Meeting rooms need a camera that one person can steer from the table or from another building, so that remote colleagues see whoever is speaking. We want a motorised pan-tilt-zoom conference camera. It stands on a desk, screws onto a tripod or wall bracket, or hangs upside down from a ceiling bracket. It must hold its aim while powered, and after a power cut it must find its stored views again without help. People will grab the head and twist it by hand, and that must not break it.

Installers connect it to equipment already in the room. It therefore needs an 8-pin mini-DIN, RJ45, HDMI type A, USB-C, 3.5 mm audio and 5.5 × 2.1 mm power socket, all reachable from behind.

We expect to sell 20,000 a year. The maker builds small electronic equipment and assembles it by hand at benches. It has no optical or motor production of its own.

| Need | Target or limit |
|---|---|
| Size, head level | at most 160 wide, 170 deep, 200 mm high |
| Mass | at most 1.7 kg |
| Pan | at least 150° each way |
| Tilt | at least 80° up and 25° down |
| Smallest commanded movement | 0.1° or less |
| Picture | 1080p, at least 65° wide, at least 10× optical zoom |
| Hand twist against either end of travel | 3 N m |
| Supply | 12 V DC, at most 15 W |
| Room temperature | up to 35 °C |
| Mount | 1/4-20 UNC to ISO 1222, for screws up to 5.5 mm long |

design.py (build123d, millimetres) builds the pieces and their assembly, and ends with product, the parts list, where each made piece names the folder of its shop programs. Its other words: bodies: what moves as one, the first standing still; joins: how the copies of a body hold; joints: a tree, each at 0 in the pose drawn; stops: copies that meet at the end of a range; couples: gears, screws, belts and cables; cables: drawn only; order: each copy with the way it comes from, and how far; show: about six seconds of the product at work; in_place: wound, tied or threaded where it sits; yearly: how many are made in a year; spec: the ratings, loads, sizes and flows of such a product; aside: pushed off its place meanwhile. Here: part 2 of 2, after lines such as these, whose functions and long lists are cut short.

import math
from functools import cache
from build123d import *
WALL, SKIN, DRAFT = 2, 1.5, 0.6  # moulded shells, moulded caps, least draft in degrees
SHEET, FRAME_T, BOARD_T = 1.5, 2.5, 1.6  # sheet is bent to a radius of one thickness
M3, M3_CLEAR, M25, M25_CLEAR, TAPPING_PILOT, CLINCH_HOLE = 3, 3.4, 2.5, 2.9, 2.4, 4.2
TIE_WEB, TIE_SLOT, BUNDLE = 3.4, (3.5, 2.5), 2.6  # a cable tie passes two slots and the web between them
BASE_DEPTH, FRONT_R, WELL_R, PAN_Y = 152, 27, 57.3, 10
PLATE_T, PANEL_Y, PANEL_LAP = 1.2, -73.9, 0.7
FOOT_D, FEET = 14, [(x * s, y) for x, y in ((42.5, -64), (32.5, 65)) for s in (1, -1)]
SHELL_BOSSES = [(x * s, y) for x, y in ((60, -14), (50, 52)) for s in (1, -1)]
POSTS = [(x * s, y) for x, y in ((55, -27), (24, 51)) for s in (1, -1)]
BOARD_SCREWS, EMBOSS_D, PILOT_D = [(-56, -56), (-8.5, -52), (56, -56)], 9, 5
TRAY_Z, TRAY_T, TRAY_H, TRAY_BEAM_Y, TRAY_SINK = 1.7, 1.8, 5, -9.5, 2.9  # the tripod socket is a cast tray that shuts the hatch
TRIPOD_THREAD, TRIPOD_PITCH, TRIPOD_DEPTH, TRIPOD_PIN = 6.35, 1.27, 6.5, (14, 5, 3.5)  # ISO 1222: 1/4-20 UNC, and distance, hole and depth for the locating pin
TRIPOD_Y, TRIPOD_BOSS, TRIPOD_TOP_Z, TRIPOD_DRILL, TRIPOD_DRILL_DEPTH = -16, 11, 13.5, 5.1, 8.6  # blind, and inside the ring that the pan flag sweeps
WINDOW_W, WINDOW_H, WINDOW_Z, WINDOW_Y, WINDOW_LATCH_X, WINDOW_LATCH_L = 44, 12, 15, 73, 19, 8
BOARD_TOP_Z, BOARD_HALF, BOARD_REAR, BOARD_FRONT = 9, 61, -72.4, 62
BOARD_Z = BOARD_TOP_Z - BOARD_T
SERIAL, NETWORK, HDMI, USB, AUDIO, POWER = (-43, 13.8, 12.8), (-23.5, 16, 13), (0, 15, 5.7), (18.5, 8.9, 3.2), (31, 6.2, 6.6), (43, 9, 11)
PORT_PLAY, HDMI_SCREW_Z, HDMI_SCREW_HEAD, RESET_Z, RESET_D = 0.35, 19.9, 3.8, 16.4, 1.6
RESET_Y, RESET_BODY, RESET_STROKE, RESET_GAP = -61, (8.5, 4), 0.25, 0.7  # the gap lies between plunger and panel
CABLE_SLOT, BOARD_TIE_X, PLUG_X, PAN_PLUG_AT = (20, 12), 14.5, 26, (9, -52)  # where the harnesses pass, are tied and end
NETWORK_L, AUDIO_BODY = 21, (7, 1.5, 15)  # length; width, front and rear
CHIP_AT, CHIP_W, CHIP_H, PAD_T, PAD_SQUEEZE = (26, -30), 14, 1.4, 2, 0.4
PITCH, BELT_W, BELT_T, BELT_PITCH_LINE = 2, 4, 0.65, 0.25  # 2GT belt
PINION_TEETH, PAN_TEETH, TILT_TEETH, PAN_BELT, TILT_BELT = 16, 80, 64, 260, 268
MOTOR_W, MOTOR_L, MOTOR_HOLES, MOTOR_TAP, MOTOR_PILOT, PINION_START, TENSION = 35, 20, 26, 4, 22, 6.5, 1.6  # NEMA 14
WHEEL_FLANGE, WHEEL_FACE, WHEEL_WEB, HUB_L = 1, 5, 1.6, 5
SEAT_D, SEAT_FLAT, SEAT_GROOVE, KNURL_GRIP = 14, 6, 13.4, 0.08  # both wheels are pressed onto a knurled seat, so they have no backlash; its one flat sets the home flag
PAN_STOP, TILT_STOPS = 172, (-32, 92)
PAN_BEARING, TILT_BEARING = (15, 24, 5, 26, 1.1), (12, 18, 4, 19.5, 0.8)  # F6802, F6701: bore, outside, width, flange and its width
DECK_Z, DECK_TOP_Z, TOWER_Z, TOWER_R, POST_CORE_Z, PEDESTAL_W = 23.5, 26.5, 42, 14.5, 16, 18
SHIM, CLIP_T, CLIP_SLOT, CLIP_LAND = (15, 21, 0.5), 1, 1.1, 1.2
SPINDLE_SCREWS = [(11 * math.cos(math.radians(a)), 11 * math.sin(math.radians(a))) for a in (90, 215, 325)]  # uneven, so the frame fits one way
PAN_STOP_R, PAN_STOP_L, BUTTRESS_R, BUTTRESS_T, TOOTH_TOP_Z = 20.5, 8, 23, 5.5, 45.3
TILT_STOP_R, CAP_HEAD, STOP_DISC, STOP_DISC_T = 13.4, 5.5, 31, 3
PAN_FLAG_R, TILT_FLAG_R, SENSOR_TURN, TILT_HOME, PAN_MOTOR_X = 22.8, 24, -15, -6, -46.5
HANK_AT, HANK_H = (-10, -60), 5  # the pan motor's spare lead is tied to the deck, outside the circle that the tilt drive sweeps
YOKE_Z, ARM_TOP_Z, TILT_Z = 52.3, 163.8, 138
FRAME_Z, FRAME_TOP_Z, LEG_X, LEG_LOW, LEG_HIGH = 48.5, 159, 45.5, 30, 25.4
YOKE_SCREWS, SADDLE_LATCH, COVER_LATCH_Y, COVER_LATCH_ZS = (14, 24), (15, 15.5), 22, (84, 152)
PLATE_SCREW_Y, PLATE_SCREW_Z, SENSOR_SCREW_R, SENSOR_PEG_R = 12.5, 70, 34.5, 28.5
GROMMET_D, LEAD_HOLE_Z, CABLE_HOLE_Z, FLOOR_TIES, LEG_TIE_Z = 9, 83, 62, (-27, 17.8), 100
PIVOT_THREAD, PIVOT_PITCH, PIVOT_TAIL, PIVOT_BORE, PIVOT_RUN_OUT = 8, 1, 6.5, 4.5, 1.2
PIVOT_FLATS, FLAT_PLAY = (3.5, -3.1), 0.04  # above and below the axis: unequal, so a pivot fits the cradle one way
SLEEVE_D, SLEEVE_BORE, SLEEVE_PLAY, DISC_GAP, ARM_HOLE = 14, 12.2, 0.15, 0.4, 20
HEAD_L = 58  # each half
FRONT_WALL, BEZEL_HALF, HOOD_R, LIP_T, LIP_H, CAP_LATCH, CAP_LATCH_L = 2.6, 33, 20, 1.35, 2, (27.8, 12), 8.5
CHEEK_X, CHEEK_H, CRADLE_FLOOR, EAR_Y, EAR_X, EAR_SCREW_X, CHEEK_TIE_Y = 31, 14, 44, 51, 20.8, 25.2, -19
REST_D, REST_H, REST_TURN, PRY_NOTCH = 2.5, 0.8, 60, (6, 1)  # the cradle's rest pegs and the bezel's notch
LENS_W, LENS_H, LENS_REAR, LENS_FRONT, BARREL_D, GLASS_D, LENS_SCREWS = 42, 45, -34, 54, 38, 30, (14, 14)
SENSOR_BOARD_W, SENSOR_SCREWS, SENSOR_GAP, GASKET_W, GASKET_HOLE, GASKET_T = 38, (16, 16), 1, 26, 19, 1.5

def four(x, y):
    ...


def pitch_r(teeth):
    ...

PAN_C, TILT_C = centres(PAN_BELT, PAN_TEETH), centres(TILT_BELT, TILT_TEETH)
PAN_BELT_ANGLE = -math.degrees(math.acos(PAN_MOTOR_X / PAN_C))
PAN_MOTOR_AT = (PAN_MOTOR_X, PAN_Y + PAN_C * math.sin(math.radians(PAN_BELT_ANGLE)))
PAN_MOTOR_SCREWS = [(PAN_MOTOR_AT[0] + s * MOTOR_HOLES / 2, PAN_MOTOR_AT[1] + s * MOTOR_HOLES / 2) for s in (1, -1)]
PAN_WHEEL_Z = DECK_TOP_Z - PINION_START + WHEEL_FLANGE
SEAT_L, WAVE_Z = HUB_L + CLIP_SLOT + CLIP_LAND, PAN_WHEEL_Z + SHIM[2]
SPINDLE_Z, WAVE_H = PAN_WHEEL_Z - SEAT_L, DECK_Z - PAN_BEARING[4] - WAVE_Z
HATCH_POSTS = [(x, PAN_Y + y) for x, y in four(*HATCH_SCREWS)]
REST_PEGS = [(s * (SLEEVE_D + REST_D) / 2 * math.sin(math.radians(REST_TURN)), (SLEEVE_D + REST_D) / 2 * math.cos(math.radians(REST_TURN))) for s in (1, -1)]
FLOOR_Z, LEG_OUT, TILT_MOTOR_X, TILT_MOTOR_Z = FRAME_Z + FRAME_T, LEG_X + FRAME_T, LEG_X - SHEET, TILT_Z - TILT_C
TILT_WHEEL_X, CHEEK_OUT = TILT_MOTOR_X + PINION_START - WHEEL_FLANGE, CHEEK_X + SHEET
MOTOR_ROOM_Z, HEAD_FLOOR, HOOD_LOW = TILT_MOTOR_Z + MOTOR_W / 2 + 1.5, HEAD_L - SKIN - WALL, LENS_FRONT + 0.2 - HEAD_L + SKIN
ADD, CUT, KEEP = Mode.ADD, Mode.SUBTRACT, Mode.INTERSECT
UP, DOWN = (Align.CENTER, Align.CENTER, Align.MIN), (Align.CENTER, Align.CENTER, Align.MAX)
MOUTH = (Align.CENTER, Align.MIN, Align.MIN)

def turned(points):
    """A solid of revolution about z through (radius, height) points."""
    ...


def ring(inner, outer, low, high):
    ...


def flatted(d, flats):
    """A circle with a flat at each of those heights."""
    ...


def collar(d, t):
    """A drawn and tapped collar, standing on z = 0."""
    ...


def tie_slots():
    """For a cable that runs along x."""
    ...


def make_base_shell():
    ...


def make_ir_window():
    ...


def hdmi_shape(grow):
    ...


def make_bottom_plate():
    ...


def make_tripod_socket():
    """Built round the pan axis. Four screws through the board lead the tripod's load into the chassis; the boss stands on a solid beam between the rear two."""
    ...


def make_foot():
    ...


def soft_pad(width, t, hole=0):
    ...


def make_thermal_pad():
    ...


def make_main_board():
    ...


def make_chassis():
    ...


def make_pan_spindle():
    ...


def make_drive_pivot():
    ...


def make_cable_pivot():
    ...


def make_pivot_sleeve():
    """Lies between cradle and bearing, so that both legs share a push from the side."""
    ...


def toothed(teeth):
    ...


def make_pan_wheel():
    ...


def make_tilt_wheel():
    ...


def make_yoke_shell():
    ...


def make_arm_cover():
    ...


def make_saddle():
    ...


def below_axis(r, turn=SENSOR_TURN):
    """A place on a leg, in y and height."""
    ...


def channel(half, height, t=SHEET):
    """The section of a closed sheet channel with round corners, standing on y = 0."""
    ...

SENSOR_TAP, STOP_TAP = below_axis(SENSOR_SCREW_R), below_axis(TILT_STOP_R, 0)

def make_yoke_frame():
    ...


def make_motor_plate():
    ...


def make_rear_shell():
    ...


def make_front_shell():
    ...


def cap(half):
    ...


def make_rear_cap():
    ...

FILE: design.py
def make_bezel():
    low, r = HOOD_LOW, GLASS_D / 2 + 1
    with BuildPart() as bezel:
        add(cap(BEZEL_HALF))
        with Locations((0, 0, low)):  # the hood opens at 45 degrees
            Cone(r + WALL, HOOD_R + 0.2, -low, align=UP)
            Cone(r, r + SKIN - low, SKIN - low, align=UP, mode=CUT)
            Cylinder(r + 0.6, 1, align=UP, mode=CUT)
        with Locations((0, BEZEL_HALF)):  # a blade goes in at the lower edge and under the rim
            Box(PRY_NOTCH[0], 2 * PRY_NOTCH[1], SKIN, align=UP, mode=CUT)
            Box(PRY_NOTCH[0], 5 * PRY_NOTCH[1], SKIN / 3, align=UP, mode=CUT)
    return bezel.part


def cheek_outline(reach):
    """A cheek of the cradle, in y and height from the tilt axis."""
    with BuildSketch() as outline:
        with Locations((0, -LENS_H / 2 - SHEET)):
            Rectangle(CRADLE_FLOOR, LENS_H / 2 + SHEET, align=(Align.CENTER, Align.MIN))
        RectangleRounded(2 * reach, CHEEK_H, 1)
        fillet(outline.vertices().filter_by(lambda v: abs(v.Y + CHEEK_H / 2) < 0.01 and abs(v.X) < CRADLE_FLOOR), 3)
        add(flatted(PIVOT_THREAD + 0.1, [y + math.copysign(FLAT_PLAY, y) for y in PIVOT_FLATS]), mode=CUT)
        with Locations((CHEEK_TIE_Y, 0)):
            add(tie_slots(), mode=CUT)
    return outline.sketch


def make_cradle():
    floor = -LENS_H / 2 - SHEET
    with BuildPart() as cradle:
        extrude(Pos(0, 0, floor) * (Plane.XZ * channel(CHEEK_OUT, 2 * LENS_H)), CRADLE_FLOOR / 2 + 5, both=True)
        extrude(Pos(0, -EAR_Y) * channel(CHEEK_OUT, 2 * EAR_Y), CHEEK_H / 2, both=True)
        with BuildSketch(Plane.XZ):  # four ears remain of the end walls
            Rectangle(2 * EAR_X, CHEEK_H + 2)
        extrude(amount=EAR_Y + 1, both=True, mode=CUT)
        extrude(Plane.YZ * cheek_outline(EAR_Y + 2), CHEEK_OUT + 1, both=True, mode=KEEP)
        fillet(cradle.edges().filter_by(Axis.Y).filter_by(lambda e: abs(abs(e.center().X) - EAR_X) < 0.01), 1)
        with Locations(*[(x, y, floor) for x, y in four(*LENS_SCREWS)]):
            Cylinder(M3_CLEAR / 2, SHEET, align=UP, mode=CUT)
        with Locations(*[Pos(x, y) * Rot(math.copysign(90, y), 0, 0) for x, y in four(EAR_SCREW_X, EAR_Y - SHEET)]):
            Cylinder(M25 / 2, 2 * SHEET, mode=CUT)
            add(collar(M25, SHEET))
        for x, mode in ((CHEEK_OUT, ADD), (CHEEK_X, CUT)):  # half-sheared pegs rest on the sleeves while the pivots are pushed home
            with PolarLocations(0, 2), Locations(*[Pos(x, y, z) * Rot(0, 90, 0) for y, z in REST_PEGS]):
                Cylinder(REST_D / 2, REST_H, align=UP, mode=mode)
    return cradle.part


def make_sensor_board():
    with BuildPart() as board:
        with BuildSketch():
            RectangleRounded(SENSOR_BOARD_W, SENSOR_BOARD_W, 2)
            with Locations(*four(*SENSOR_SCREWS)):
                Circle(1.1, mode=CUT)
        extrude(amount=BOARD_T)
    return board.part


def make_gasket():
    return soft_pad(GASKET_W, GASKET_T, GASKET_HOLE)


# Bought parts

def make_screw(d, length, sunk=False):
    """A cross-recessed screw with a pan or countersunk head."""
    r, high = (HDMI_SCREW_HEAD / 2, 0) if sunk else {2: (2, 1.6), 2.5: (2.5, 2.1), 2.9: (2.75, 2.4), 3: (2.8, 2.4)}[d]
    head = [(d / 2, d / 2 - r), (r, 0), (0, 0)] if sunk else [(d / 2, 0), (r, 0), (r, 0.45 * high), (0.6 * r, high), (0, high)]
    with BuildPart() as screw:
        add(turned([(0, -length), (0.38 * d, -length), (d / 2, 0.12 * d - length), *head]))
        with BuildSketch(Plane.XY.offset(high)):
            for turn in (0, 90):
                Rectangle(d, 0.25 * d, rotation=turn)
        extrude(amount=-0.4 * d, taper=10, mode=CUT)
    return screw.part


def make_cap_screw(length):
    """M3 with a hexagon socket."""
    with BuildPart() as screw:
        add(turned([(0, -length), (1.15, -length), (M3 / 2, 0.36 - length), (M3 / 2, 0), (CAP_HEAD / 2, 0), (CAP_HEAD / 2, M3), (0, M3)]))
        with BuildSketch(Plane.XY.offset(M3)):
            RegularPolygon(1.25, 6, major_radius=False)
        extrude(amount=-1.6, mode=CUT)
    return screw.part


def make_nut(d, across, high):
    with BuildPart() as nut:
        with BuildSketch():
            RegularPolygon(across / 2, 6, major_radius=False)
            Circle(d / 2, mode=CUT)
        extrude(amount=high)
    return nut.part


def make_clinch_nut():
    return turned([(M3 / 2, -0.9), (CLINCH_HOLE / 2, -0.9), (CLINCH_HOLE / 2, 0), (3.15, 0), (3.15, 1.5), (M3 / 2, 1.5)])


def make_washer(bore, outside, t):
    return ring(bore, outside, 0, t)


def make_cable_tie(t, bundle=BUNDLE):
    """Closed round a bundle that runs along x, on a sheet whose face is z = 0."""
    with BuildPart() as tie:
        with BuildSketch(Plane.YZ), Locations((0, (bundle - t) / 2)):
            RectangleRounded(TIE_WEB + 2, bundle + t + 2, 1)
            Rectangle(TIE_WEB, bundle + t, mode=CUT)
        extrude(amount=1.25, both=True)
        with Locations((0, TIE_WEB / 2)):  # the head stands over one slot
            Box(4.7, 4.4, BUNDLE + 1, align=MOUTH)
        with Locations((0, TIE_WEB / 2 + 1.2, 1)):
            Box(2.7, 2, BUNDLE, align=MOUTH, mode=CUT)
    return tie.part


def make_bearing(bore, outside, width, flange, flange_w):
    """Inner and outer ring; the flange stands on z = 0 and the rest goes down into its seat."""
    r, low, middle = bore / 2 + 0.16 * (outside - bore), flange_w - width, flange_w - width / 2
    race = [(r, low), (r, middle - 0.8), (r + 0.6, middle), (r, middle + 0.8), (r, flange_w)]
    outer = [(u + 0.03, z) for u, z in race]
    return turned([(bore / 2, low), *race, (bore / 2, flange_w)]), turned([*outer, (flange / 2, flange_w), (flange / 2, 0), (outside / 2, 0), (outside / 2, low)])


def make_circlip():
    r = SEAT_GROOVE / 2
    with BuildPart() as clip:
        with BuildSketch():
            with Locations((0, 0.42)):
                Circle(r + 1.68)
            with Locations((0, -0.6 * r)):
                Rectangle(10.1, r, align=(Align.CENTER, Align.MAX))
            Circle(r + 3.5, mode=KEEP)
            Circle(r, mode=CUT)
            Rectangle(3.3, 2 * r, align=(Align.CENTER, Align.MAX), mode=CUT)
            with Locations((3.35, -7.8), (-3.35, -7.8)):
                Circle(0.85, mode=CUT)
        extrude(amount=CLIP_T)
    return clip.part

def make_wave_washer():
    wave, turns = (WAVE_H - 0.25) / 2, [math.radians(a) for a in range(0, 360, 10)]
    rims = [Edge.make_spline([(r * math.cos(a), r * math.sin(a), wave + wave * math.cos(3 * a)) for a in turns], periodic=True) for r in (7.65, 9.3)]
    with BuildPart() as washer:
        extrude(Face.make_surface_from_curves(*rims), 0.25, dir=(0, 0, 1))
    return washer.part


def make_motor():
    with BuildPart() as motor:
        Box(MOTOR_W, MOTOR_W, MOTOR_L, align=DOWN)
        chamfer(motor.edges().filter_by(Axis.Z), 4)
        Cylinder(MOTOR_PILOT / 2, 2, align=UP)
        Cylinder(2.55, 12, mode=CUT)
        with GridLocations(MOTOR_HOLES, MOTOR_HOLES, 2, 2):
            Cylinder(M3 / 2, MOTOR_TAP, align=DOWN, mode=CUT)
    return motor.part


def make_rotor():
    with BuildPart() as rotor:
        with Locations((0, 0, -5.9)):
            Cylinder(2.5, 5.9 + PINION_START, align=UP)
        extrude(Pos(0, 0, PINION_START) * toothed(PINION_TEETH), WHEEL_FACE)
        with Locations((0, 0, PINION_START - 0.5), (0, 0, PINION_START + WHEEL_FACE)):
            Cylinder(6, 0.5, align=UP)
    return rotor.part

def make_belt(teeth, apart):
    """Round the wheel at the origin and the motor on +x."""
    with BuildPart() as belt:
        with BuildSketch():
            for grow, mode in ((BELT_T, ADD), (0, CUT)):
                big, small = (pitch_r(n) - BELT_PITCH_LINE + grow for n in (teeth, PINION_TEETH))
                lean = (big - small) / apart
                a, b = (big * lean, big * math.sqrt(1 - lean**2)), (apart + small * lean, small * math.sqrt(1 - lean**2))
                with BuildLine():
                    Line(a, b)
                    ThreePointArc(b, (apart + small, 0), (b[0], -b[1]))
                    Line((b[0], -b[1]), (a[0], -a[1]))
                    ThreePointArc((a[0], -a[1]), (-big, 0), a)
                make_face(mode=mode)
        extrude(amount=BELT_W / 2, both=True)
    return belt.part


def make_pan_sensor():
    with BuildPart() as sensor:
        Box(5, 2.6, 4.8, align=UP)
        with Locations((0, 0, 1.4)):
            Box(2.4, 3, 4, align=UP, mode=CUT)
    return sensor.part


def make_tilt_sensor():
    """The beam crosses at the origin; the ear and peg lie toward -y."""
    with BuildPart() as sensor:
        with Locations((0, -1.5)):
            Box(3, 6, 4.1, align=UP)
        with Locations((0, 0, 1.05)):
            Box(4, 4.4, 2, align=UP, mode=CUT)
        with BuildSketch():
            with Locations((0, -8.5)):
                RectangleRounded(7, 11, 1.5)
            with Locations((0, TILT_FLAG_R - SENSOR_SCREW_R)):
                Circle(1.6, mode=CUT)
        extrude(amount=SHEET)
        with Locations((0, TILT_FLAG_R - SENSOR_PEG_R)):
            Cylinder(1, 1.2, align=DOWN)
    return sensor.part


def make_zoom_lens():
    """The optical axis is y; the sensor looks into the pocket at the rear."""
    with BuildPart() as lens:
        with BuildSketch(Plane.XZ.offset(-LENS_REAR)):
            RectangleRounded(LENS_W, LENS_H, 2)
        extrude(amount=-64)
        with Locations(Rot(-90, 0, 0)):
            add(turned([(0, 0), (BARREL_D / 2, 0), (BARREL_D / 2, LENS_FRONT), (GLASS_D / 2 - 0.8, LENS_FRONT), (GLASS_D / 2 - 0.8, LENS_FRONT - 3),
                        (GLASS_D / 2, LENS_FRONT - 3), (GLASS_D / 2, LENS_FRONT - 5), (0, LENS_FRONT - 5)]))
        Cylinder(6, 2 * LENS_FRONT, rotation=(90, 0, 0), mode=CUT)
        with Locations(Pos(0, LENS_REAR) * Rot(90, 0, 0)):
            Box(GASKET_HOLE, GASKET_HOLE, 5, align=DOWN, mode=CUT)
            with Locations(*four(*SENSOR_SCREWS)):
                Cylinder(2.2, SENSOR_GAP, align=UP)
                Cylinder(1, 10, mode=CUT)
        with Locations(*[(x, y, -LENS_H / 2) for x, y in four(*LENS_SCREWS)]):
            Cylinder(M3 / 2, 6, align=UP, mode=CUT)
        with Locations((-11, -14, LENS_H / 2), (11, 4, LENS_H / 2)):  # zoom and focus motors
            Cylinder(4, 14, rotation=(90, 0, 0))
    return lens.part


def make_lens_glass():
    with BuildPart() as glass:
        with BuildSketch():
            with BuildLine():
                Polyline((0, 4.6), (0, 0), (GLASS_D / 2, 0), (GLASS_D / 2, 2), (GLASS_D / 2 - 1, 2))
                RadiusArc((GLASS_D / 2 - 1, 2), (0, 4.6), -39)
            make_face()
        revolve(axis=Axis.Y)
    return glass.part


# Sockets: the mouth lies at y = 0 and the board's top at z = 0

def make_serial_socket():
    """8-pin mini-DIN for a 9.5 mm plug: shield and insert."""
    axis = Plane((0, 0, SERIAL[2] / 2), x_dir=(1, 0, 0), z_dir=(0, -1, 0))
    plug = turned([(0, 0), (4.9, 0), (4.9, -9), (5.6, -9), (5.6, -10), (0, -10)])
    with BuildPart() as shield:
        Box(SERIAL[1], 12.5, SERIAL[2], align=MOUTH)
        add(axis * plug, mode=CUT)
    with BuildPart(axis) as insert:
        add(plug)
        add(ring(8.4, 9.5, -8, 0), mode=CUT)
        with Locations((-2.2, 2), (0, 2), (2.2, 2), (-2.6, -0.1), (-0.5, -0.1), (2.6, -0.1), (-1.2, -2.2), (1.2, -2.2)):
            Cylinder(0.5, 6, align=DOWN, mode=CUT)
        with Locations((0, 3.9), (-3.8, -2.6), (3.8, -2.6)):  # three keyways
            Box(2.2, 1.4, 6, align=DOWN, mode=CUT)
    return shield.part, insert.part


def make_network_socket():
    """RJ45 for an 11.7 mm plug, latch up: shield, housing, contacts and a lamp."""
    with BuildSketch(Plane.XZ) as face:
        for w, low, high in ((12.6, 1.4, 9.2), (5.6, 9, 12.7)):
            with Locations((0, (low + high) / 2)):
                Rectangle(w, high - low)
        with Locations((0, 3.8), (0, 6.6)):  # reliefs beside the shield's side springs
            Rectangle(13.4, 0.5)
    with BuildPart() as lamp:
        Box(3, 3, 2, align=MOUTH)
        fillet(lamp.edges().filter_by(Axis.Y), 0.5)
    with BuildPart() as shield:
        Box(NETWORK[1], NETWORK_L, NETWORK[2], align=MOUTH)
        extrude(face.sketch, -16, mode=CUT)
        with Locations(*NETWORK_LAMPS):
            add(lamp.part, mode=CUT)
    with BuildPart() as housing:
        extrude(face.sketch, -16)
        for w, low, high in ((11.9, 1.8, 8.7), (5, 8, 10.3), (4.1, 8, 12.2)):
            with Locations((0, 0, low)):
                Box(w, 14, high - low, align=MOUTH, mode=CUT)
    with BuildPart() as contacts:
        with BuildSketch(Plane.YZ.offset(-0.2 - 3.5 * 1.02)):
            Polygon((2, 1.8), (14, 1.8), (14, 2.2), (3.6, 2.2), (11, 5.2), (10.8, 5.6), (2, 2.2), align=None)
        wire = extrude(amount=0.4, dir=(1, 0, 0))
        with Locations(*[(1.02 * k, 0) for k in range(1, 8)]):
            add(wire)
        with Locations((0, 13, 1.8)):
            Box(8, 1, 0.4, align=MOUTH)
    return shield.part, housing.part, contacts.part, lamp.part


NETWORK_LAMPS = [(-5.3, 0, 9.6), (5.3, 0, 9.6)]


def make_hdmi_socket():
    """HDMI type A, 14 x 4.55 inside: shell with its screw flange, and tongue."""
    screw = HDMI_SCREW_Z - BOARD_TOP_Z
    with BuildPart() as tongue:
        extrude(Plane.XZ.offset(-7) * hdmi_shape(-0.2), 2, dir=(0, 1, 0))
        with Locations((0, 1, 2.4)):
            Box(11, 6, 1.3, align=MOUTH)
    with BuildPart() as shell:
        extrude(Plane.XZ * hdmi_shape(0), 11, dir=(0, 1, 0))
        with Locations((0, PLATE_T, HDMI[2] - 0.2)):
            Box(6, 2, screw + 2.9 - HDMI[2], align=MOUTH)
        with Locations((0, 0, screw)):
            Cylinder(1, 8, rotation=(90, 0, 0), mode=CUT)
        extrude(Plane.XZ * hdmi_shape(-0.5), 7, dir=(0, 1, 0), mode=CUT)
        add(tongue.part, mode=CUT)
    return shell.part, tongue.part


def make_usb_socket():
    """USB-C, 8.34 x 2.56 inside: shell and tongue."""
    with BuildPart() as tongue:
        for y, width, length, high in ((1, 6.7, 5.3, 0.7), (6.3, 5.6, 1.7, USB[2])):
            with Locations((0, y, (USB[2] - high) / 2)):
                Box(width, length, high, align=MOUTH)
    with BuildPart() as shell:
        for size, depth, mode in ((USB[1:], 9, ADD), ((8.34, 2.56), 6.3, CUT)):
            with BuildSketch(Plane.XZ), Locations((0, USB[2] / 2)):
                SlotOverall(*size)
            extrude(amount=-depth, mode=mode)
        add(tongue.part, mode=CUT)
    return shell.part, tongue.part


def make_audio_socket():
    """For a 3.5 mm jack plug."""
    with BuildPart() as socket:
        with Locations((0, AUDIO_BODY[1])):
            Box(AUDIO_BODY[0], AUDIO_BODY[2] - AUDIO_BODY[1], AUDIO[2], align=MOUTH)
        with Locations(Pos(0, 0, AUDIO[2] / 2) * Rot(90, 0, 0)):
            Cylinder(AUDIO[1] / 2, 2, align=DOWN)
            CounterSinkHole(1.8, 2.2, 14.2)
    return socket.part


def make_power_socket():
    """For a 5.5 x 2.1 barrel plug: body and pin."""
    axis = Pos(0, 0, 6.5) * Rot(-90, 0, 0)
    with BuildPart() as body:
        Box(POWER[1], 14.5, POWER[2], align=MOUTH)
        fillet(body.edges().filter_by(Axis.Y), 0.8)
        with Locations(axis):
            Cylinder(3.2, 9.5, align=UP, mode=CUT)
    return body.part, axis * turned([(0, 1.2), (0.6, 1.4), (1, 2.1), (1, 9.5), (0, 9.5)])


def make_reset_switch():
    """Body and plunger; a paper clip presses it through the panel's pinhole."""
    axis, reach = Pos(0, 0, RESET_Z - BOARD_TOP_Z) * Rot(90, 0, 0), RESET_Y - PANEL_Y - PLATE_T - RESET_GAP
    with BuildPart() as body:
        Box(*RESET_BODY, RESET_Z - BOARD_TOP_Z + 3, align=MOUTH)
        with Locations(axis):
            add(turned([(0, 0), (1.75, 0), (1.75, -2), (2.3, -2), (2.3, -3 - RESET_STROKE), (0, -3 - RESET_STROKE)]), mode=CUT)
    return body.part, axis * turned([(0, -3), (2.2, -3), (2.2, -2), (1.7, -2), (1.7, reach), (0, reach)])


def make_processor():
    with BuildPart() as chip:
        Box(CHIP_W, CHIP_W, CHIP_H, align=UP)
    return chip.part


def make_grommet():
    r, lip = GROMMET_D / 2, 1.5
    return turned([(r - lip, -lip), (r + lip, -lip), (r + lip, 0), (r, 0), (r, FRAME_T), (r + lip, FRAME_T), (r + lip, FRAME_T + lip), (r - lip, FRAME_T + lip)])


if __name__ == "__main__":
    FLIP, TO_FRONT, TO_REAR = Rot(180, 0, 0), Rot(-90, 0, 0), Rot(90, 0, 0)
    YOKE, HEAD = Pos(0, PAN_Y), Pos(0, PAN_Y, TILT_Z)
    BELT_MIDDLE = PINION_START + WHEEL_FACE / 2

    def right(x, y=0, z=TILT_Z):
        return YOKE * Plane.YZ.location * Pos(y, z, x)

    def left(x, z=TILT_Z):
        return YOKE * Rot(0, 0, 180) * Plane.YZ.location * Pos(0, z, x)

    def port(mouth):
        return Pos(mouth[0], PANEL_Y, BOARD_TOP_Z)

    pan_motor, tilt_motor = Pos(*PAN_MOTOR_AT, DECK_TOP_Z) * FLIP, right(TILT_MOTOR_X, 0, TILT_MOTOR_Z)
    pan_seats, tilt_seats = [YOKE * Pos(0, 0, TOWER_Z), YOKE * Pos(0, 0, DECK_Z) * FLIP], [right(LEG_OUT), left(LEG_OUT)]
    sensor_back = HEAD * Pos(0, LENS_REAR - SENSOR_GAP - BOARD_T)
    pan_inner, pan_outer = make_bearing(*PAN_BEARING)
    tilt_inner, tilt_outer = make_bearing(*TILT_BEARING)
    serial, network, hdmi, usb, power, reset = make_serial_socket(), make_network_socket(), make_hdmi_socket(), make_usb_socket(), make_power_socket(), make_reset_switch()
    foot, grommet, cover, motor, rotor, sleeve = make_foot(), make_grommet(), make_arm_cover(), make_motor(), make_rotor(), make_pivot_sleeve()
    nut, clinch_nut, circlip, tie = make_nut(PIVOT_THREAD, 13, 4), make_clinch_nut(), make_circlip(), make_cable_tie(FRAME_T)
    m3x5, m3x6, m3x8, m3x10, m25x5, m2x6, tapping = (make_screw(*size) for size in ((3, 5), (3, 6), (3, 8), (3, 10), (2.5, 5), (2, 6), (2.9, 13)))
    cap_m3x6, board_tie = make_cap_screw(6), make_cable_tie(BOARD_T)
    assembly = Compound(children=[
        Pos() * make_base_shell(),  # Base shell-1
        Pos() * make_bottom_plate(),  # Bottom plate-1
        Pos(0, WINDOW_Y, WINDOW_Z) * TO_FRONT * make_ir_window(),  # IR window-1
        YOKE * make_tripod_socket(),  # Tripod socket-1
        *[Pos(x, y, TRAY_Z + TRAY_SINK) * FLIP * m3x10 for x, y in HATCH_POSTS],  # Hatch screw
        *[YOKE * Pos(s * BOARD_TIE_X, 0, BOARD_Z) * FLIP * board_tie for s in (1, -1)],  # Board tie
        *[Pos(x, y, BOARD_Z - PLATE_T) * FLIP * clinch_nut for x, y in BOARD_SCREWS],  # Board nut
        *[Pos(x, y) * foot for x, y in FEET],  # Foot
        Pos(0, 0, BOARD_Z) * make_main_board(),  # Main board-1
        port(SERIAL) * serial[0],  # Serial socket-1
        port(SERIAL) * serial[1],  # Serial insert-1
        port(NETWORK) * network[0],  # Network socket-1
        port(NETWORK) * network[1],  # Network housing-1
        port(NETWORK) * network[2],  # Network contacts-1
        port(NETWORK) * Pos(NETWORK_LAMPS[0]) * network[3],  # Yellow LED-1
        port(NETWORK) * Pos(NETWORK_LAMPS[1]) * network[3],  # Green LED-1
        port(HDMI) * hdmi[0],  # HDMI socket-1
        port(HDMI) * hdmi[1],  # HDMI tongue-1
        port(USB) * usb[0],  # USB socket-1
        port(USB) * usb[1],  # USB tongue-1
        port(AUDIO) * make_audio_socket(),  # Audio socket-1
        port(POWER) * power[0],  # Power socket-1
        port(POWER) * power[1],  # Power pin-1
        Pos(USB[0], RESET_Y, BOARD_TOP_Z) * reset[0],  # Reset switch-1
        Pos(USB[0], RESET_Y, BOARD_TOP_Z) * reset[1],  # Reset plunger-1
        Pos(*CHIP_AT, BOARD_TOP_Z) * make_processor(),  # Processor-1
        Pos(*CHIP_AT, BOARD_TOP_Z + CHIP_H) * make_thermal_pad(),  # Thermal pad-1
        YOKE * Pos(PAN_FLAG_R, 0, BOARD_TOP_Z) * make_pan_sensor(),  # Pan sensor-1
        Pos(HDMI[0], PANEL_Y, HDMI_SCREW_Z) * TO_REAR * make_screw(2, 4, sunk=True),  # Panel screw-1
        *[Pos(x, y, BOARD_TOP_Z) * m3x5 for x, y in BOARD_SCREWS],  # Board screw
        *[Pos(x, y, BOARD_Z - PLATE_T) * FLIP * m3x8 for x, y in POSTS],  # Base screw
        Pos() * make_chassis(),  # Chassis-1
        *[Pos(x, y, DECK_Z) * FLIP * tapping for x, y in SHELL_BOSSES],  # Chassis screw
        *[seat * pan_outer for seat in pan_seats],  # Pan bearing outer
        *[seat * pan_inner for seat in pan_seats],  # Pan bearing inner
        YOKE * Pos(0, 0, WAVE_Z) * make_wave_washer(),  # Wave washer-1
        YOKE * Pos(0, 0, PAN_WHEEL_Z) * make_washer(*SHIM),  # Shim-1
        YOKE * Pos(0, 0, SPINDLE_Z) * make_pan_spindle(),  # Pan spindle-1
        YOKE * Pos(0, 0, PAN_WHEEL_Z) * FLIP * make_pan_wheel(),  # Pan wheel-1
        *[place * circlip for place in (YOKE * Pos(0, 0, PAN_WHEEL_Z - HUB_L - CLIP_T), right(TILT_WHEEL_X + HUB_L))],  # Circlip
        pan_motor * motor,  # Pan motor-1
        pan_motor * rotor,  # Pan motor pulley-1
        *[Pos(x, y, DECK_Z) * FLIP * m3x6 for x, y in PAN_MOTOR_SCREWS],  # Pan motor screw
        Pos(*HANK_AT, DECK_TOP_Z) * make_cable_tie(DECK_TOP_Z - DECK_Z, HANK_H),  # Motor tie-1
        YOKE * Pos(0, 0, DECK_TOP_Z - BELT_MIDDLE) * Rot(0, 0, PAN_BELT_ANGLE) * make_belt(PAN_TEETH, PAN_C),  # Pan belt-1
        YOKE * make_yoke_frame(),  # Yoke frame-1
        YOKE * Pos(0, -PAN_STOP_R, FLOOR_Z) * make_cap_screw(PAN_STOP_L),  # Pan stop screw-1
        YOKE * Pos(0, -PAN_STOP_R, FRAME_Z) * FLIP * make_nut(M3, 5.5, 2.4),  # Pan stop nut-1
        left(LEG_OUT, STOP_TAP[1]) * make_cap_screw(4),  # Tilt stop screw-1
        *[place * tie for place in (*(YOKE * Pos(x, 0, FLOOR_Z) for x in FLOOR_TIES), left(LEG_OUT, LEG_TIE_Z) * Rot(0, 0, 90))],  # Yoke tie
        *[place * grommet for place in (right(LEG_X, 0, LEAD_HOLE_Z), left(LEG_X, CABLE_HOLE_Z))],  # Grommet
        *[YOKE * Pos(x, y, FLOOR_Z) * cap_m3x6 for x, y in SPINDLE_SCREWS],  # Spindle screw
        tilt_motor * make_motor_plate(),  # Motor plate-1
        tilt_motor * motor,  # Tilt motor-1
        tilt_motor * rotor,  # Tilt motor pulley-1
        *[tilt_motor * Pos(x, y, SHEET) * m3x5 for x, y in four(MOTOR_HOLES / 2, MOTOR_HOLES / 2)],  # Tilt motor screw
        *[right(LEG_OUT, s * PLATE_SCREW_Y, PLATE_SCREW_Z) * m25x5 for s in (1, -1)],  # Tension screw
        right(TILT_MOTOR_X + BELT_MIDDLE) * Rot(0, 0, -90) * make_belt(TILT_TEETH, TILT_C),  # Tilt belt-1
        right(LEG_OUT, *below_axis(TILT_FLAG_R)) * Rot(0, 0, SENSOR_TURN) * make_tilt_sensor(),  # Tilt sensor-1
        right(LEG_OUT + SHEET, *SENSOR_TAP) * m3x5,  # Sensor screw-1
        YOKE * make_yoke_shell(),  # Yoke shell-1
        *[YOKE * Pos(x, y, FLOOR_Z + WALL) * m3x6 for x, y in four(*YOKE_SCREWS)],  # Yoke screw
        YOKE * make_saddle(),  # Saddle-1
        *[YOKE * Rot(0, 0, a) * cover for a in (0, 180)],  # Arm cover
        *[seat * tilt_outer for seat in tilt_seats],  # Tilt bearing outer
        *[seat * tilt_inner for seat in tilt_seats],  # Tilt bearing inner
        right(CHEEK_OUT) * make_drive_pivot(),  # Drive pivot-1
        left(CHEEK_OUT) * make_cable_pivot(),  # Cable pivot-1
        *[side(CHEEK_OUT + SLEEVE_PLAY) * sleeve for side in (right, left)],  # Pivot sleeve
        *[side(CHEEK_X) * FLIP * nut for side in (right, left)],  # Pivot nut
        right(TILT_WHEEL_X) * make_tilt_wheel(),  # Tilt wheel-1
        HEAD * make_cradle(),  # Cradle-1
        right(-CHEEK_X, CHEEK_TIE_Y) * make_cable_tie(SHEET),  # Head tie-1
        HEAD * make_zoom_lens(),  # Zoom lens-1
        HEAD * Pos(0, LENS_FRONT - 5) * make_lens_glass(),  # Lens glass-1
        *[HEAD * Pos(x, y, -LENS_H / 2 - SHEET) * FLIP * cap_m3x6 for x, y in four(*LENS_SCREWS)],  # Lens screw
        sensor_back * TO_FRONT * make_sensor_board(),  # Sensor board-1

        sensor_back * TO_FRONT * Pos(0, 0, BOARD_T) * make_gasket(),  # Gasket-1
        *[sensor_back * TO_REAR * Pos(x, y) * m2x6 for x, y in four(*SENSOR_SCREWS)],  # Sensor board screw
        HEAD * TO_REAR * make_rear_shell(),  # Rear shell-1
        HEAD * TO_FRONT * make_front_shell(),  # Front shell-1
        *[HEAD * way * Pos(s * EAR_SCREW_X, 0, EAR_Y + WALL) * m25x5 for way in (TO_REAR, TO_FRONT) for s in (1, -1)],  # Head screw
        HEAD * TO_REAR * Pos(0, 0, HEAD_L - SKIN) * make_rear_cap(),  # Rear cap-1
        HEAD * TO_FRONT * Pos(0, 0, HEAD_L - SKIN) * make_bezel(),  # Bezel-1
    ])


def copies(name, count):
    return [f"{name}-{k + 1}" for k in range(count)]


def one(*names):
    return [f"{name}-1" for name in names]


def made(name, material, finish, **more):
    return {name: {"folder": name.lower().replace(" ", "_"), "material": material, "finish": finish, **more}}

def unit(title, *parts, **more):
    """The parts of one bought unit: name, material, finish, grams. Further words belong to the first."""
    return {name: {"bought": title, "material": material, "finish": finish, "grams": grams, **(more if k == 0 else {})} for k, (name, material, finish, grams) in enumerate(parts)}


def thread(d, pitch, start, end, male=False):
    return {"male": male, "d": d, "pitch": pitch, "from": start, "to": end}


def put(names, way, travel=20):
    return {"put": [names] if isinstance(names, str) else names, "from": way, "travel": travel}


def harness(d, *stations):
    """A cable through (body, point, direction) stations, with y counted from the pan axis."""
    return {"d": d, "finish": "black rubber", "through": [[body, [x, y + PAN_Y, z], way] for body, (x, y, z), way in stations]}


PX, NX, PY, NY, PZ, NZ = [1, 0, 0], [-1, 0, 0], [0, 1, 0], [0, -1, 0], [0, 0, 1], [0, 0, -1]
CHARCOAL, BLACK, ZINC, STEEL = "#2b2b2c plastic", "#1b1b1c plastic", "zinc steel", "free-cutting steel 11SMnPb30"
MOTOR = "stepper motor NEMA 14, 35 x 20, 12 V 0.4 A, 0.05 N m, with 16-tooth 2GT pulley"
MOTOR_THREADS = [thread(M3, 0.5, [x, y, 0], [x, y, -MOTOR_TAP]) for x, y in four(MOTOR_HOLES / 2, MOTOR_HOLES / 2)]
TIED_Z, DRAWN_BACK = BOARD_Z - BUNDLE / 2, PIVOT_TAIL + SLEEVE_PLAY  # drawn back so far, a pivot clears the cradle and still carries its sleeve
TIE = "cable tie 2.5 x 100, nylon, 80 N"
HANK = [(-3, 0.7, 4, PX), (3, 0.7, 4, PX), (10, 3, 4, PX), (10, -3, 2.5, NX), (3, -0.7, 2.5, NX),  # a lead folded twice, from the foot of its tie
        (-3, -0.7, 2.5, NX), (-10, -3, 2.5, NX), (-10, 3, 1, PX), (-3, 0.7, 1, PX), (7, 0.7, 1, PX)]
PIVOT_THREADS = [thread(PIVOT_THREAD, PIVOT_PITCH, [0, 0, -PIVOT_TAIL], [0, 0, -PIVOT_RUN_OUT], True)]
ON_BOARD = one("Serial socket", "Network socket", "HDMI socket", "USB socket", "Audio socket", "Power socket", "Reset switch", "Processor", "Pan sensor")

product = {
    "name": "Pan-tilt-zoom conference camera",
    "yearly": 20000,
    "pieces": {
        **made("Base shell", "PC-ABS", CHARCOAL),
        **made("Bottom plate", "steel DC01", "#2b2b2c paint"),
        **made("IR window", "PC", "#200808 plastic"),
        **made("Tripod socket", "aluminium A380", "#2b2b2c paint", threads=[thread(TRIPOD_THREAD, TRIPOD_PITCH, [0, TRIPOD_Y, TRAY_Z], [0, TRIPOD_Y, TRAY_Z + TRIPOD_DEPTH])]),
        **made("Foot", "rubber", "black rubber"),
        **made("Main board", "FR4", "green"),
        **made("Thermal pad", "silicone", "pink rubber"),  # a soft, ceramic-filled grade
        **made("Chassis", "aluminium A380", "aluminium"),
        **made("Pan spindle", STEEL, "blackened steel"),
        **made("Pan wheel", "acetal (POM)", "black plastic"),
        **made("Yoke frame", "aluminium 5052-H32", "aluminium"),
        **made("Motor plate", "steel DC01", ZINC),
        **made("Yoke shell", "PC-ABS", BLACK),
        **made("Saddle", "PC-ABS", BLACK),
        **made("Arm cover", "PC-ABS", "#414143 paint"),
        **made("Drive pivot", STEEL, "blackened steel", threads=PIVOT_THREADS),
        **made("Cable pivot", STEEL, "blackened steel", threads=PIVOT_THREADS),
        **made("Pivot sleeve", STEEL, "blackened steel"),
        **made("Tilt wheel", "acetal (POM)", "black plastic"),
        **made("Cradle", "steel DC01", ZINC),
        **made("Sensor board", "FR4", "black"),
        **made("Gasket", "foam", "black foam"),
        **made("Rear shell", "PC-ABS", BLACK),
        **made("Front shell", "PC-ABS", BLACK),
        **made("Rear cap", "PC-ABS", BLACK),
        **made("Bezel", "PC-ABS", BLACK),
        **unit("8-pin mini-DIN socket for boards, shielded", ("Serial socket", "brass", "nickel", 2), ("Serial insert", "pbt", "black plastic", 2)),
        **unit("RJ45 socket for boards, latch up, with magnetics and two LEDs", ("Network socket", "brass", "nickel", 3), ("Network housing", "pbt", "black plastic", 2),
               ("Network contacts", "phosphor bronze", "gold", 0.2), ("Yellow LED", "epoxy", "#d8c030 plastic", 0.1), ("Green LED", "epoxy", "#70b060 plastic", 0.1)),
        **unit("HDMI type A socket for boards with screw flange", ("HDMI socket", "brass", "nickel", 2), ("HDMI tongue", "pbt", "black plastic", 0.5),
               threads=[thread(2, 0.4, [0, PLATE_T, HDMI_SCREW_Z - BOARD_TOP_Z], [0, PLATE_T + 2, HDMI_SCREW_Z - BOARD_TOP_Z])]),
        **unit("USB-C socket for boards, 24 pins", ("USB socket", "stainless steel", "nickel", 0.7), ("USB tongue", "pbt", "black plastic", 0.2)),
        **unit("audio jack socket for boards 3.5 mm, stereo, 6.6 mm high", ("Audio socket", "pbt", "black plastic", 0.6)),
        **unit("DC barrel socket 5.5 x 2.1 with a square body, for boards, 24 V 2.5 A", ("Power socket", "pbt", "black plastic", 1.3), ("Power pin", "brass", "nickel", 0.2)),
        **unit("right-angle tact switch on a tall bracket, plunger 11 long, 1.6 N", ("Reset switch", "pbt", "black plastic", 0.4), ("Reset plunger", "pbt", "black plastic", 0.1)),
        **unit("video processor with memory, LQFP-128, 1.8 W", ("Processor", "epoxy", "black plastic", 0.7)),
        **unit("slotted optical sensor for boards, 2.4 mm gap", ("Pan sensor", "pbt", "black plastic", 0.1)),
        **unit("slotted optical sensor with ear and leads, 2 mm gap", ("Tilt sensor", "pbt", "black plastic", 0.5)),
        **unit(MOTOR, ("Pan motor", "steel", "steel", 100), ("Pan motor pulley", "aluminium", "aluminium", 5), threads=MOTOR_THREADS),
        **unit(MOTOR, ("Tilt motor", "steel", "steel", 100), ("Tilt motor pulley", "aluminium", "aluminium", 5), threads=MOTOR_THREADS),
        **unit(f"timing belt 2GT, 4 wide, endless, {PAN_BELT} long", ("Pan belt", "rubber", "black rubber", 1.3), flexible=True),
        **unit(f"timing belt 2GT, 4 wide, endless, {TILT_BELT} long", ("Tilt belt", "rubber", "black rubber", 1.4), flexible=True),
        **unit("flanged ball bearing F6802ZZ, 15 x 24 x 5", ("Pan bearing outer", "bearing steel", "steel", 5), ("Pan bearing inner", "bearing steel", "steel", 3)),
        **unit("flanged ball bearing F6701ZZ, 12 x 18 x 4", ("Tilt bearing outer", "bearing steel", "steel", 1.3), ("Tilt bearing inner", "bearing steel", "steel", 0.8)),
        **unit("wave spring washer 18.6 x 15.3 x 0.25, 1.5 high when free, 45 N/mm", ("Wave washer", "spring steel", "bright steel", 0.2), flexible=True),
        **unit("shim ring 15 x 21 x 0.5, steel, DIN 988", ("Shim", "steel", "steel", 0.7)),
        **unit("shaft circlip DIN 471 14 x 1, groove 13.4 x 1.1", ("Circlip", "spring steel", "blackened spring steel", 0.65)),
        **unit(TIE, ("Board tie", "pa66", "black plastic", 0.1), flexible=True),
        **unit(TIE, ("Motor tie", "pa66", "black plastic", 0.1), flexible=True),
        **unit(TIE, ("Yoke tie", "pa66", "black plastic", 0.1), flexible=True),
        **unit(TIE, ("Head tie", "pa66", "black plastic", 0.1), flexible=True),
        **unit("rubber grommet for a 9 mm hole in 2.5 mm sheet, bore 6", ("Grommet", "rubber", "black rubber", 0.4)),
        **unit("12x zoom lens block 3.5 to 42.3 mm with zoom and focus motors and their home sensors, iris, infrared filter and threaded brass inserts", ("Zoom lens", "filled PC", "black plastic", 150), ("Lens glass", "glass", "#1c2a3a glass", 8),
               threads=[thread(M3, 0.5, [x, y, -LENS_H / 2], [x, y, 6 - LENS_H / 2]) for x, y in four(*LENS_SCREWS)]
               + [thread(2, 0.4, [x, LENS_REAR - SENSOR_GAP, z], [x, LENS_REAR + 5, z]) for x, z in four(*SENSOR_SCREWS)]),
        **unit("countersunk cross screw ISO 7046 M2 x 4", ("Panel screw", "steel", "blackened steel", 0.1), threads=[thread(2, 0.4, [0, 0, -0.9], [0, 0, -4], True)]),
        # Screws and nuts in the drives, the yoke and the head are thread-locked; the stop screws are class 12.9; the pivot nuts are ISO 8675 and take 6 N m
        **{name: {"bought": size} for size, names in {
            "TAPPING 2.9x13": ["Chassis screw"], "ISO7045 M3x10": ["Hatch screw"], "ISO7045 M3x8": ["Base screw"], "ISO7045 M3x6": ["Pan motor screw", "Yoke screw"],
            "ISO7045 M3x5": ["Board screw", "Tilt motor screw", "Sensor screw"], "ISO7045 M2.5x5": ["Tension screw"], "ISO7045 M2x6": ["Sensor board screw"],
            "ISO4762 M3x8": ["Pan stop screw"], "ISO4762 M3x6": ["Spindle screw", "Lens screw"], "ISO4762 M3x4": ["Tilt stop screw"],
            "ISO4032 M3": ["Pan stop nut"], "ISO4035 M8x1": ["Pivot nut"], "CLINCH M3": ["Board nut"]}.items() for name in names},
        "Head screw": {"bought": "ISO7045 M2.5x5", "finish": "blackened steel"},
    },
    "bodies": {
        "base": one("Base shell"),
        "plunger": one("Reset plunger"),
        "pan rotor": one("Pan motor pulley"),
        "yoke": one("Pan spindle", "Pan wheel", "Circlip", "Wave washer", "Shim", "Yoke frame", "Pan stop screw", "Pan stop nut", "Tilt stop screw",
                    "Motor plate", "Tilt motor", "Tilt belt", "Tilt sensor", "Sensor screw", "Yoke shell", "Saddle")
        + [c for name, n in (("Pan bearing inner", 2), ("Spindle screw", 3), ("Tilt motor screw", 4), ("Tension screw", 2), ("Yoke screw", 4), ("Arm cover", 2), ("Grommet", 2), ("Yoke tie", 3), ("Tilt bearing outer", 2)) for c in copies(name, n)],
        "tilt rotor": one("Tilt motor pulley"),
        "head": one("Drive pivot", "Cable pivot", "Tilt wheel", "Cradle", "Head tie", "Zoom lens", "Lens glass", "Sensor board", "Gasket", "Rear shell", "Front shell", "Rear cap", "Bezel")
        + ["Circlip-2"] + [c for name, n in (("Tilt bearing inner", 2), ("Pivot sleeve", 2), ("Pivot nut", 2), ("Lens screw", 4), ("Sensor board screw", 4), ("Head screw", 4)) for c in copies(name, n)],
    },
    "joins": [
        *[[c, "Main board-1", "solder"] for c in ON_BOARD],
        *[[c, "Bottom plate-1", "glue"] for c in copies("Foot", 4)],
        *[[c, "Chassis-1", "press"] for c in copies("Pan bearing outer", 2)],  # with retaining compound
        *[[c, "Yoke frame-1", "press"] for c in copies("Tilt bearing outer", 2)],  # with retaining compound
        *[[c, "Bottom plate-1", "press"] for c in copies("Board nut", 3)],
        ["Pan wheel-1", "Pan spindle-1", "press"], ["Tilt wheel-1", "Drive pivot-1", "press"],
        *[[c, "Yoke frame-1", "tie"] for c in copies("Yoke tie", 3)], *[[c, "Main board-1", "tie"] for c in copies("Board tie", 2)], ["Head tie-1", "Cradle-1", "tie"],
        ["Motor tie-1", "Chassis-1", "tie"],
        *[[c, "Yoke frame-1", "snap"] for c in copies("Arm cover", 2) + one("Saddle")],
        ["Gasket-1", "Sensor board-1", "glue"],
        ["IR window-1", "Base shell-1", "snap"], ["Rear cap-1", "Rear shell-1", "snap"], ["Bezel-1", "Front shell-1", "snap"],
        ["Circlip-1", "Pan spindle-1", "snap"], ["Circlip-2", "Drive pivot-1", "snap"],
    ],
    # Holding current in the motors keeps pan and tilt where they are set; without it the head may sink to its stop
    "joints": [
        {"name": "pan", "type": "hinge", "on": "base", "moves": "yoke", "at": [0, PAN_Y, TOWER_Z], "axis": PZ, "range": [-PAN_STOP, PAN_STOP]},
        {"name": "tilt", "type": "hinge", "on": "yoke", "moves": "head", "at": [0, PAN_Y, TILT_Z], "axis": PX, "range": list(TILT_STOPS)},
        {"name": "pan motor", "type": "hinge", "on": "base", "moves": "pan rotor", "at": [*PAN_MOTOR_AT, DECK_TOP_Z], "axis": PZ, "range": [s * PAN_STOP * PAN_TEETH / PINION_TEETH for s in (-1, 1)]},
        {"name": "tilt motor", "type": "hinge", "on": "yoke", "moves": "tilt rotor", "at": [TILT_MOTOR_X, PAN_Y, TILT_MOTOR_Z], "axis": PX, "range": [a * TILT_TEETH / PINION_TEETH for a in TILT_STOPS]},
        {"name": "reset", "type": "slide", "on": "base", "moves": "plunger", "at": [USB[0], RESET_Y, RESET_Z], "axis": PY, "range": [0, RESET_STROKE]},
    ],
    "stops": [*[{"joint": "pan", "at": a, "between": one("Pan stop screw", "Chassis")} for a in (-PAN_STOP, PAN_STOP)],
              *[{"joint": "tilt", "at": a, "between": one("Cable pivot", "Tilt stop screw")} for a in TILT_STOPS]],
    "couples": [
        {"follows": "pan", "drive": "pan motor", "ratio": PINION_TEETH / PAN_TEETH, "between": one("Pan wheel", "Pan motor pulley"), "belt": "Pan belt-1"},
        {"follows": "tilt", "drive": "tilt motor", "ratio": PINION_TEETH / TILT_TEETH, "between": one("Tilt wheel", "Tilt motor pulley"), "belt": "Tilt belt-1"},
    ],
    # The harnesses come finished and tested, and are tied on both sides of each axis. The video one is 30 micro-coaxial wires, 2.5 across with their sleeve, whose slim plugs, 2.8 x 1.5 in section,
    # pass the pivot's bore end first; the tilt motor's and sensor's plugs pass the spindle one by one. All three wear a PTFE sleeve where they twist
    "cables": [
        harness(2.5, ("base", (1.5 - PLUG_X, 0, BOARD_Z - 1.2), PX), ("base", (-BOARD_TIE_X - 2, 0, TIED_Z), PX), ("base", (2 - BOARD_TIE_X, 0, TIED_Z), PX),  # video
                ("base", (-1.2, 0, 18), PZ), ("yoke", (-1.2, 0, 48), PZ), ("yoke", (-11, 0, 57), NX),
                ("yoke", (FLOOR_TIES[0], 0, FLOOR_Z + BUNDLE / 2), NX), ("yoke", (-LEG_X, 0, CABLE_HOLE_Z), NX), ("yoke", (-54, 0, 70), PZ),
                ("yoke", (-LEG_OUT - BUNDLE / 2, 0, LEG_TIE_Z), PZ), ("yoke", (-57, 0, 131), PZ), ("head", (-51.5, 0, TILT_Z), PX), ("head", (-26.5, 0, TILT_Z), PX),
                ("head", (-22.6, -5, TILT_Z), NY), ("head", (BUNDLE / 2 - CHEEK_X, CHEEK_TIE_Y + 2.5, TILT_Z), NY), ("head", (BUNDLE / 2 - CHEEK_X, CHEEK_TIE_Y - 2.5, TILT_Z), NY),
                ("head", (-18, -38.3, TILT_Z), PX), ("head", (-14, -38, TILT_Z), PX)),
        harness(2, ("yoke", (TILT_MOTOR_X - MOTOR_L, -0.65, FLOOR_Z + 1.2), NX), ("yoke", (15, -0.65, FLOOR_Z + 1.2), NX), ("yoke", (7, -0.65, 54.5), NX),  # tilt motor
                ("yoke", (1, -0.65, 48), NZ), ("base", (1, -0.65, 18), NZ), ("base", (BOARD_TIE_X - 2, -0.65, TIED_Z), PX), ("base", (BOARD_TIE_X + 2, -0.65, TIED_Z), PX),
                ("base", (PLUG_X - 2.5, -4, TIED_Z), PX)),
        harness(1.2, ("yoke", (LEG_OUT + 0.9, *below_axis(TILT_FLAG_R + 14)), NZ), ("yoke", (50.2, 0, LEAD_HOLE_Z + 4), NZ), ("yoke", (47, 0, LEAD_HOLE_Z), NX),  # tilt sensor
                ("yoke", (43.3, 4, LEAD_HOLE_Z), PY), ("yoke", (43.3, 21.5, 72), NZ), ("yoke", (43.6, 21.5, 57), NZ), ("yoke", (39, 21, 53), NX), ("yoke", (26, 20, 53), NX),
                ("yoke", (22, 12, 53), NY), ("yoke", (22, 4, 52.5), NY), ("yoke", (19.4, 1.05, FLOOR_Z + 1), NX), ("yoke", (15, 1.05, FLOOR_Z + 1), NX), ("yoke", (7, 1.05, 54.5), NX),
                ("yoke", (1, 1.05, 48), NZ), ("base", (1, 1.05, 18), NZ), ("base", (BOARD_TIE_X - 2, 1.05, TIED_Z), PX), ("base", (BOARD_TIE_X + 2, 1.05, TIED_Z), PX),
                ("base", (PLUG_X - 2.5, 3.5, TIED_Z), PX)),
        harness(2, ("base", (PAN_MOTOR_X + MOTOR_W / 2, -64, 42), PX),  # pan motor; the length that it needs for plugging in lies in the tie
                *[("base", (HANK_AT[0] + x, HANK_AT[1] - PAN_Y + y, DECK_TOP_Z + z), way) for x, y, z, way in HANK],
                ("base", (PAN_PLUG_AT[0], PAN_PLUG_AT[1] - PAN_Y, 13), NZ)),
        harness(1.5, ("head", (0, -30, TILT_Z + 23.2), NY), ("head", (0, -38, TILT_Z + 21), NZ), ("head", (0, -38, TILT_Z + 17), NZ)),
    ],
    # Each endless belt is slipped over its pulley and then its wheel while the motor is loose in its slots, and the ties are drawn tight once the harnesses lie in them
    "order": [
        put("Chassis-1", PZ),
        put(["Pan bearing outer-1", "Pan bearing inner-1"], PZ), put(["Pan bearing outer-2", "Pan bearing inner-2"], NZ),
        put("Pan spindle-1", PZ, 40), put("Wave washer-1", NZ), put("Shim-1", NZ), put("Pan wheel-1", NZ), put("Circlip-1", NZ),
        put(one("Pan motor", "Pan motor pulley"), PZ), put(copies("Pan motor screw", 2), NZ), {"put": one("Pan belt"), "in_place": "wound"},
        {"put": one("Motor tie"), "in_place": "tied"},  # left as a wide loop round the lead until the base is shut
        put("Base shell-1", PZ, 60), put(copies("Chassis screw", 4), NZ, 30), put("IR window-1", PY),
        {"group": "board", "steps": [
            put("Main board-1", PZ), put(one("Serial socket", "Serial insert"), PZ),
            put(one("Network socket", "Network housing", "Network contacts", "Yellow LED", "Green LED"), PZ), put(one("HDMI socket", "HDMI tongue"), PZ),
            put(one("USB socket", "USB tongue"), PZ), put(one("Power socket", "Power pin"), PZ),
            put(one("Reset switch", "Reset plunger"), PZ), put(one("Audio socket", "Processor", "Pan sensor"), PZ), put("Thermal pad-1", PZ),
            {"put": copies("Board tie", 2), "in_place": "tied"}]},
        {"group": "bottom", "steps": [
            put("Bottom plate-1", PZ), put(copies("Board nut", 3), NZ),
            {"put": ["@board"], "path": [[0, 1.6, 0], [0, 0, 50]]}, put("Panel screw-1", NY), put(copies("Board screw", 3), PZ), put(copies("Foot", 4), NZ)]},
        put("@bottom", NZ, 60), put(copies("Base screw", 4), NZ),  # only the pan motor is plugged in before this; then its lead is folded and its tie drawn tight through the round opening
        {"group": "tilt drive", "steps": [put("Motor plate-1", PX), put(one("Tilt motor", "Tilt motor pulley"), NX), put(copies("Tilt motor screw", 4), PX)]},
        {"group": "tilt shaft", "steps": [put("Drive pivot-1", PX), put("Tilt wheel-1", PX), put("Circlip-2", PX)]},
        {"group": "camera", "steps": [put(one("Zoom lens", "Lens glass"), PZ), put("Gasket-1", NY), put("Sensor board-1", NY), put(copies("Sensor board screw", 4), NY)]},
        {"group": "yoke", "steps": [  # built and tested on the bench, with its motor in the open
            put("Yoke frame-1", PZ), put(["Tilt bearing outer-1", "Tilt bearing inner-1"], PX), put(["Tilt bearing outer-2", "Tilt bearing inner-2"], NX),
            put("Pan stop screw-1", PZ), put("Pan stop nut-1", NZ), put("Tilt stop screw-1", NX), put("Grommet-1", PX), put("Grommet-2", NX),
            {"put": copies("Yoke tie", 3), "in_place": "tied"}, put("@tilt drive", NZ, 40), put(copies("Tension screw", 2), PX),
            put("Tilt sensor-1", PX), put("Sensor screw-1", PX), put("Yoke shell-1", PZ, 120), put(copies("Yoke screw", 4), PZ),
            put("@tilt shaft", PX, 40), put("Pivot sleeve-1", NX), put("Cable pivot-1", NX, 40), put("Pivot sleeve-2", PX),
            {**put("Cradle-1", PZ, 60), "aside": {**dict.fromkeys([*one("Drive pivot", "Tilt wheel"), "Circlip-2"], [DRAWN_BACK, 0, 0]), "Cable pivot-1": [-DRAWN_BACK, 0, 0]}},
            put("Pivot nut-1", NX), put("Pivot nut-2", PX), {"put": one("Head tie"), "in_place": "tied"},  # the video harness is threaded now: the lens would bar its plug
            {"put": one("Tilt belt"), "in_place": "wound"},  # a spring balance pulls the motor down with 20 N while the tension screws are tightened
            put("@camera", PZ, 60), {"put": copies("Lens screw", 4), "path": [[0, 0, -12], [0, -100, 0]]}]},
        put("@yoke", PZ, 40), {"put": copies("Spindle screw", 3), "path": [[0, 0, 20], [0, -100, 0]]},
        put("Tripod socket-1", NZ), put(copies("Hatch screw", 4), NZ),  # once the yoke's harnesses are drawn through, tied with 5 mm of slack for the pan's twist, and plugged in
        {"put": one("Saddle"), "path": [[0, 0, 14], [0, -120, 0]]},
        put("Rear shell-1", NY, 70), put("Front shell-1", PY, 70), put(["Head screw-1", "Head screw-2"], NY), put(["Head screw-3", "Head screw-4"], PY),
        put("Rear cap-1", NY), put("Bezel-1", PY), put("Arm cover-1", PX), put("Arm cover-2", NX),
    ],
    "spec": {
        "size": [142, 152, 177], "grams": 1450, "volts": 12, "watts": 12, "mates": [["Tripod socket-1", "1/4-20"]],
        # At the 0.32 A that its driver gives, a motor holds 28 N mm and runs with half of that
        "work": [{"drive": "pan motor", "by": "motor", "out": "pan", "travel": 340, "newtons": 40, "rated": 14},
                 {"drive": "tilt motor", "by": "motor", "out": "tilt", "travel": 120, "newtons": 30, "rated": 14}],
        "loads": [{"joint": joint, "newton_metres": 3} for joint in ("pan", "tilt")],  # a hand twists the head against its stops
    },
    "show": [
        {"move": {"pan motor": 750}, "seconds": 2}, {"move": {"tilt motor": 240}, "seconds": 1.2}, {"move": {"tilt motor": -100}, "seconds": 1.2},
        {"move": {"pan motor": -300, "tilt motor": 40}, "seconds": 1.6}, {"move": {"pan motor": 0, "tilt motor": 0}, "seconds": 1},
    ],
}
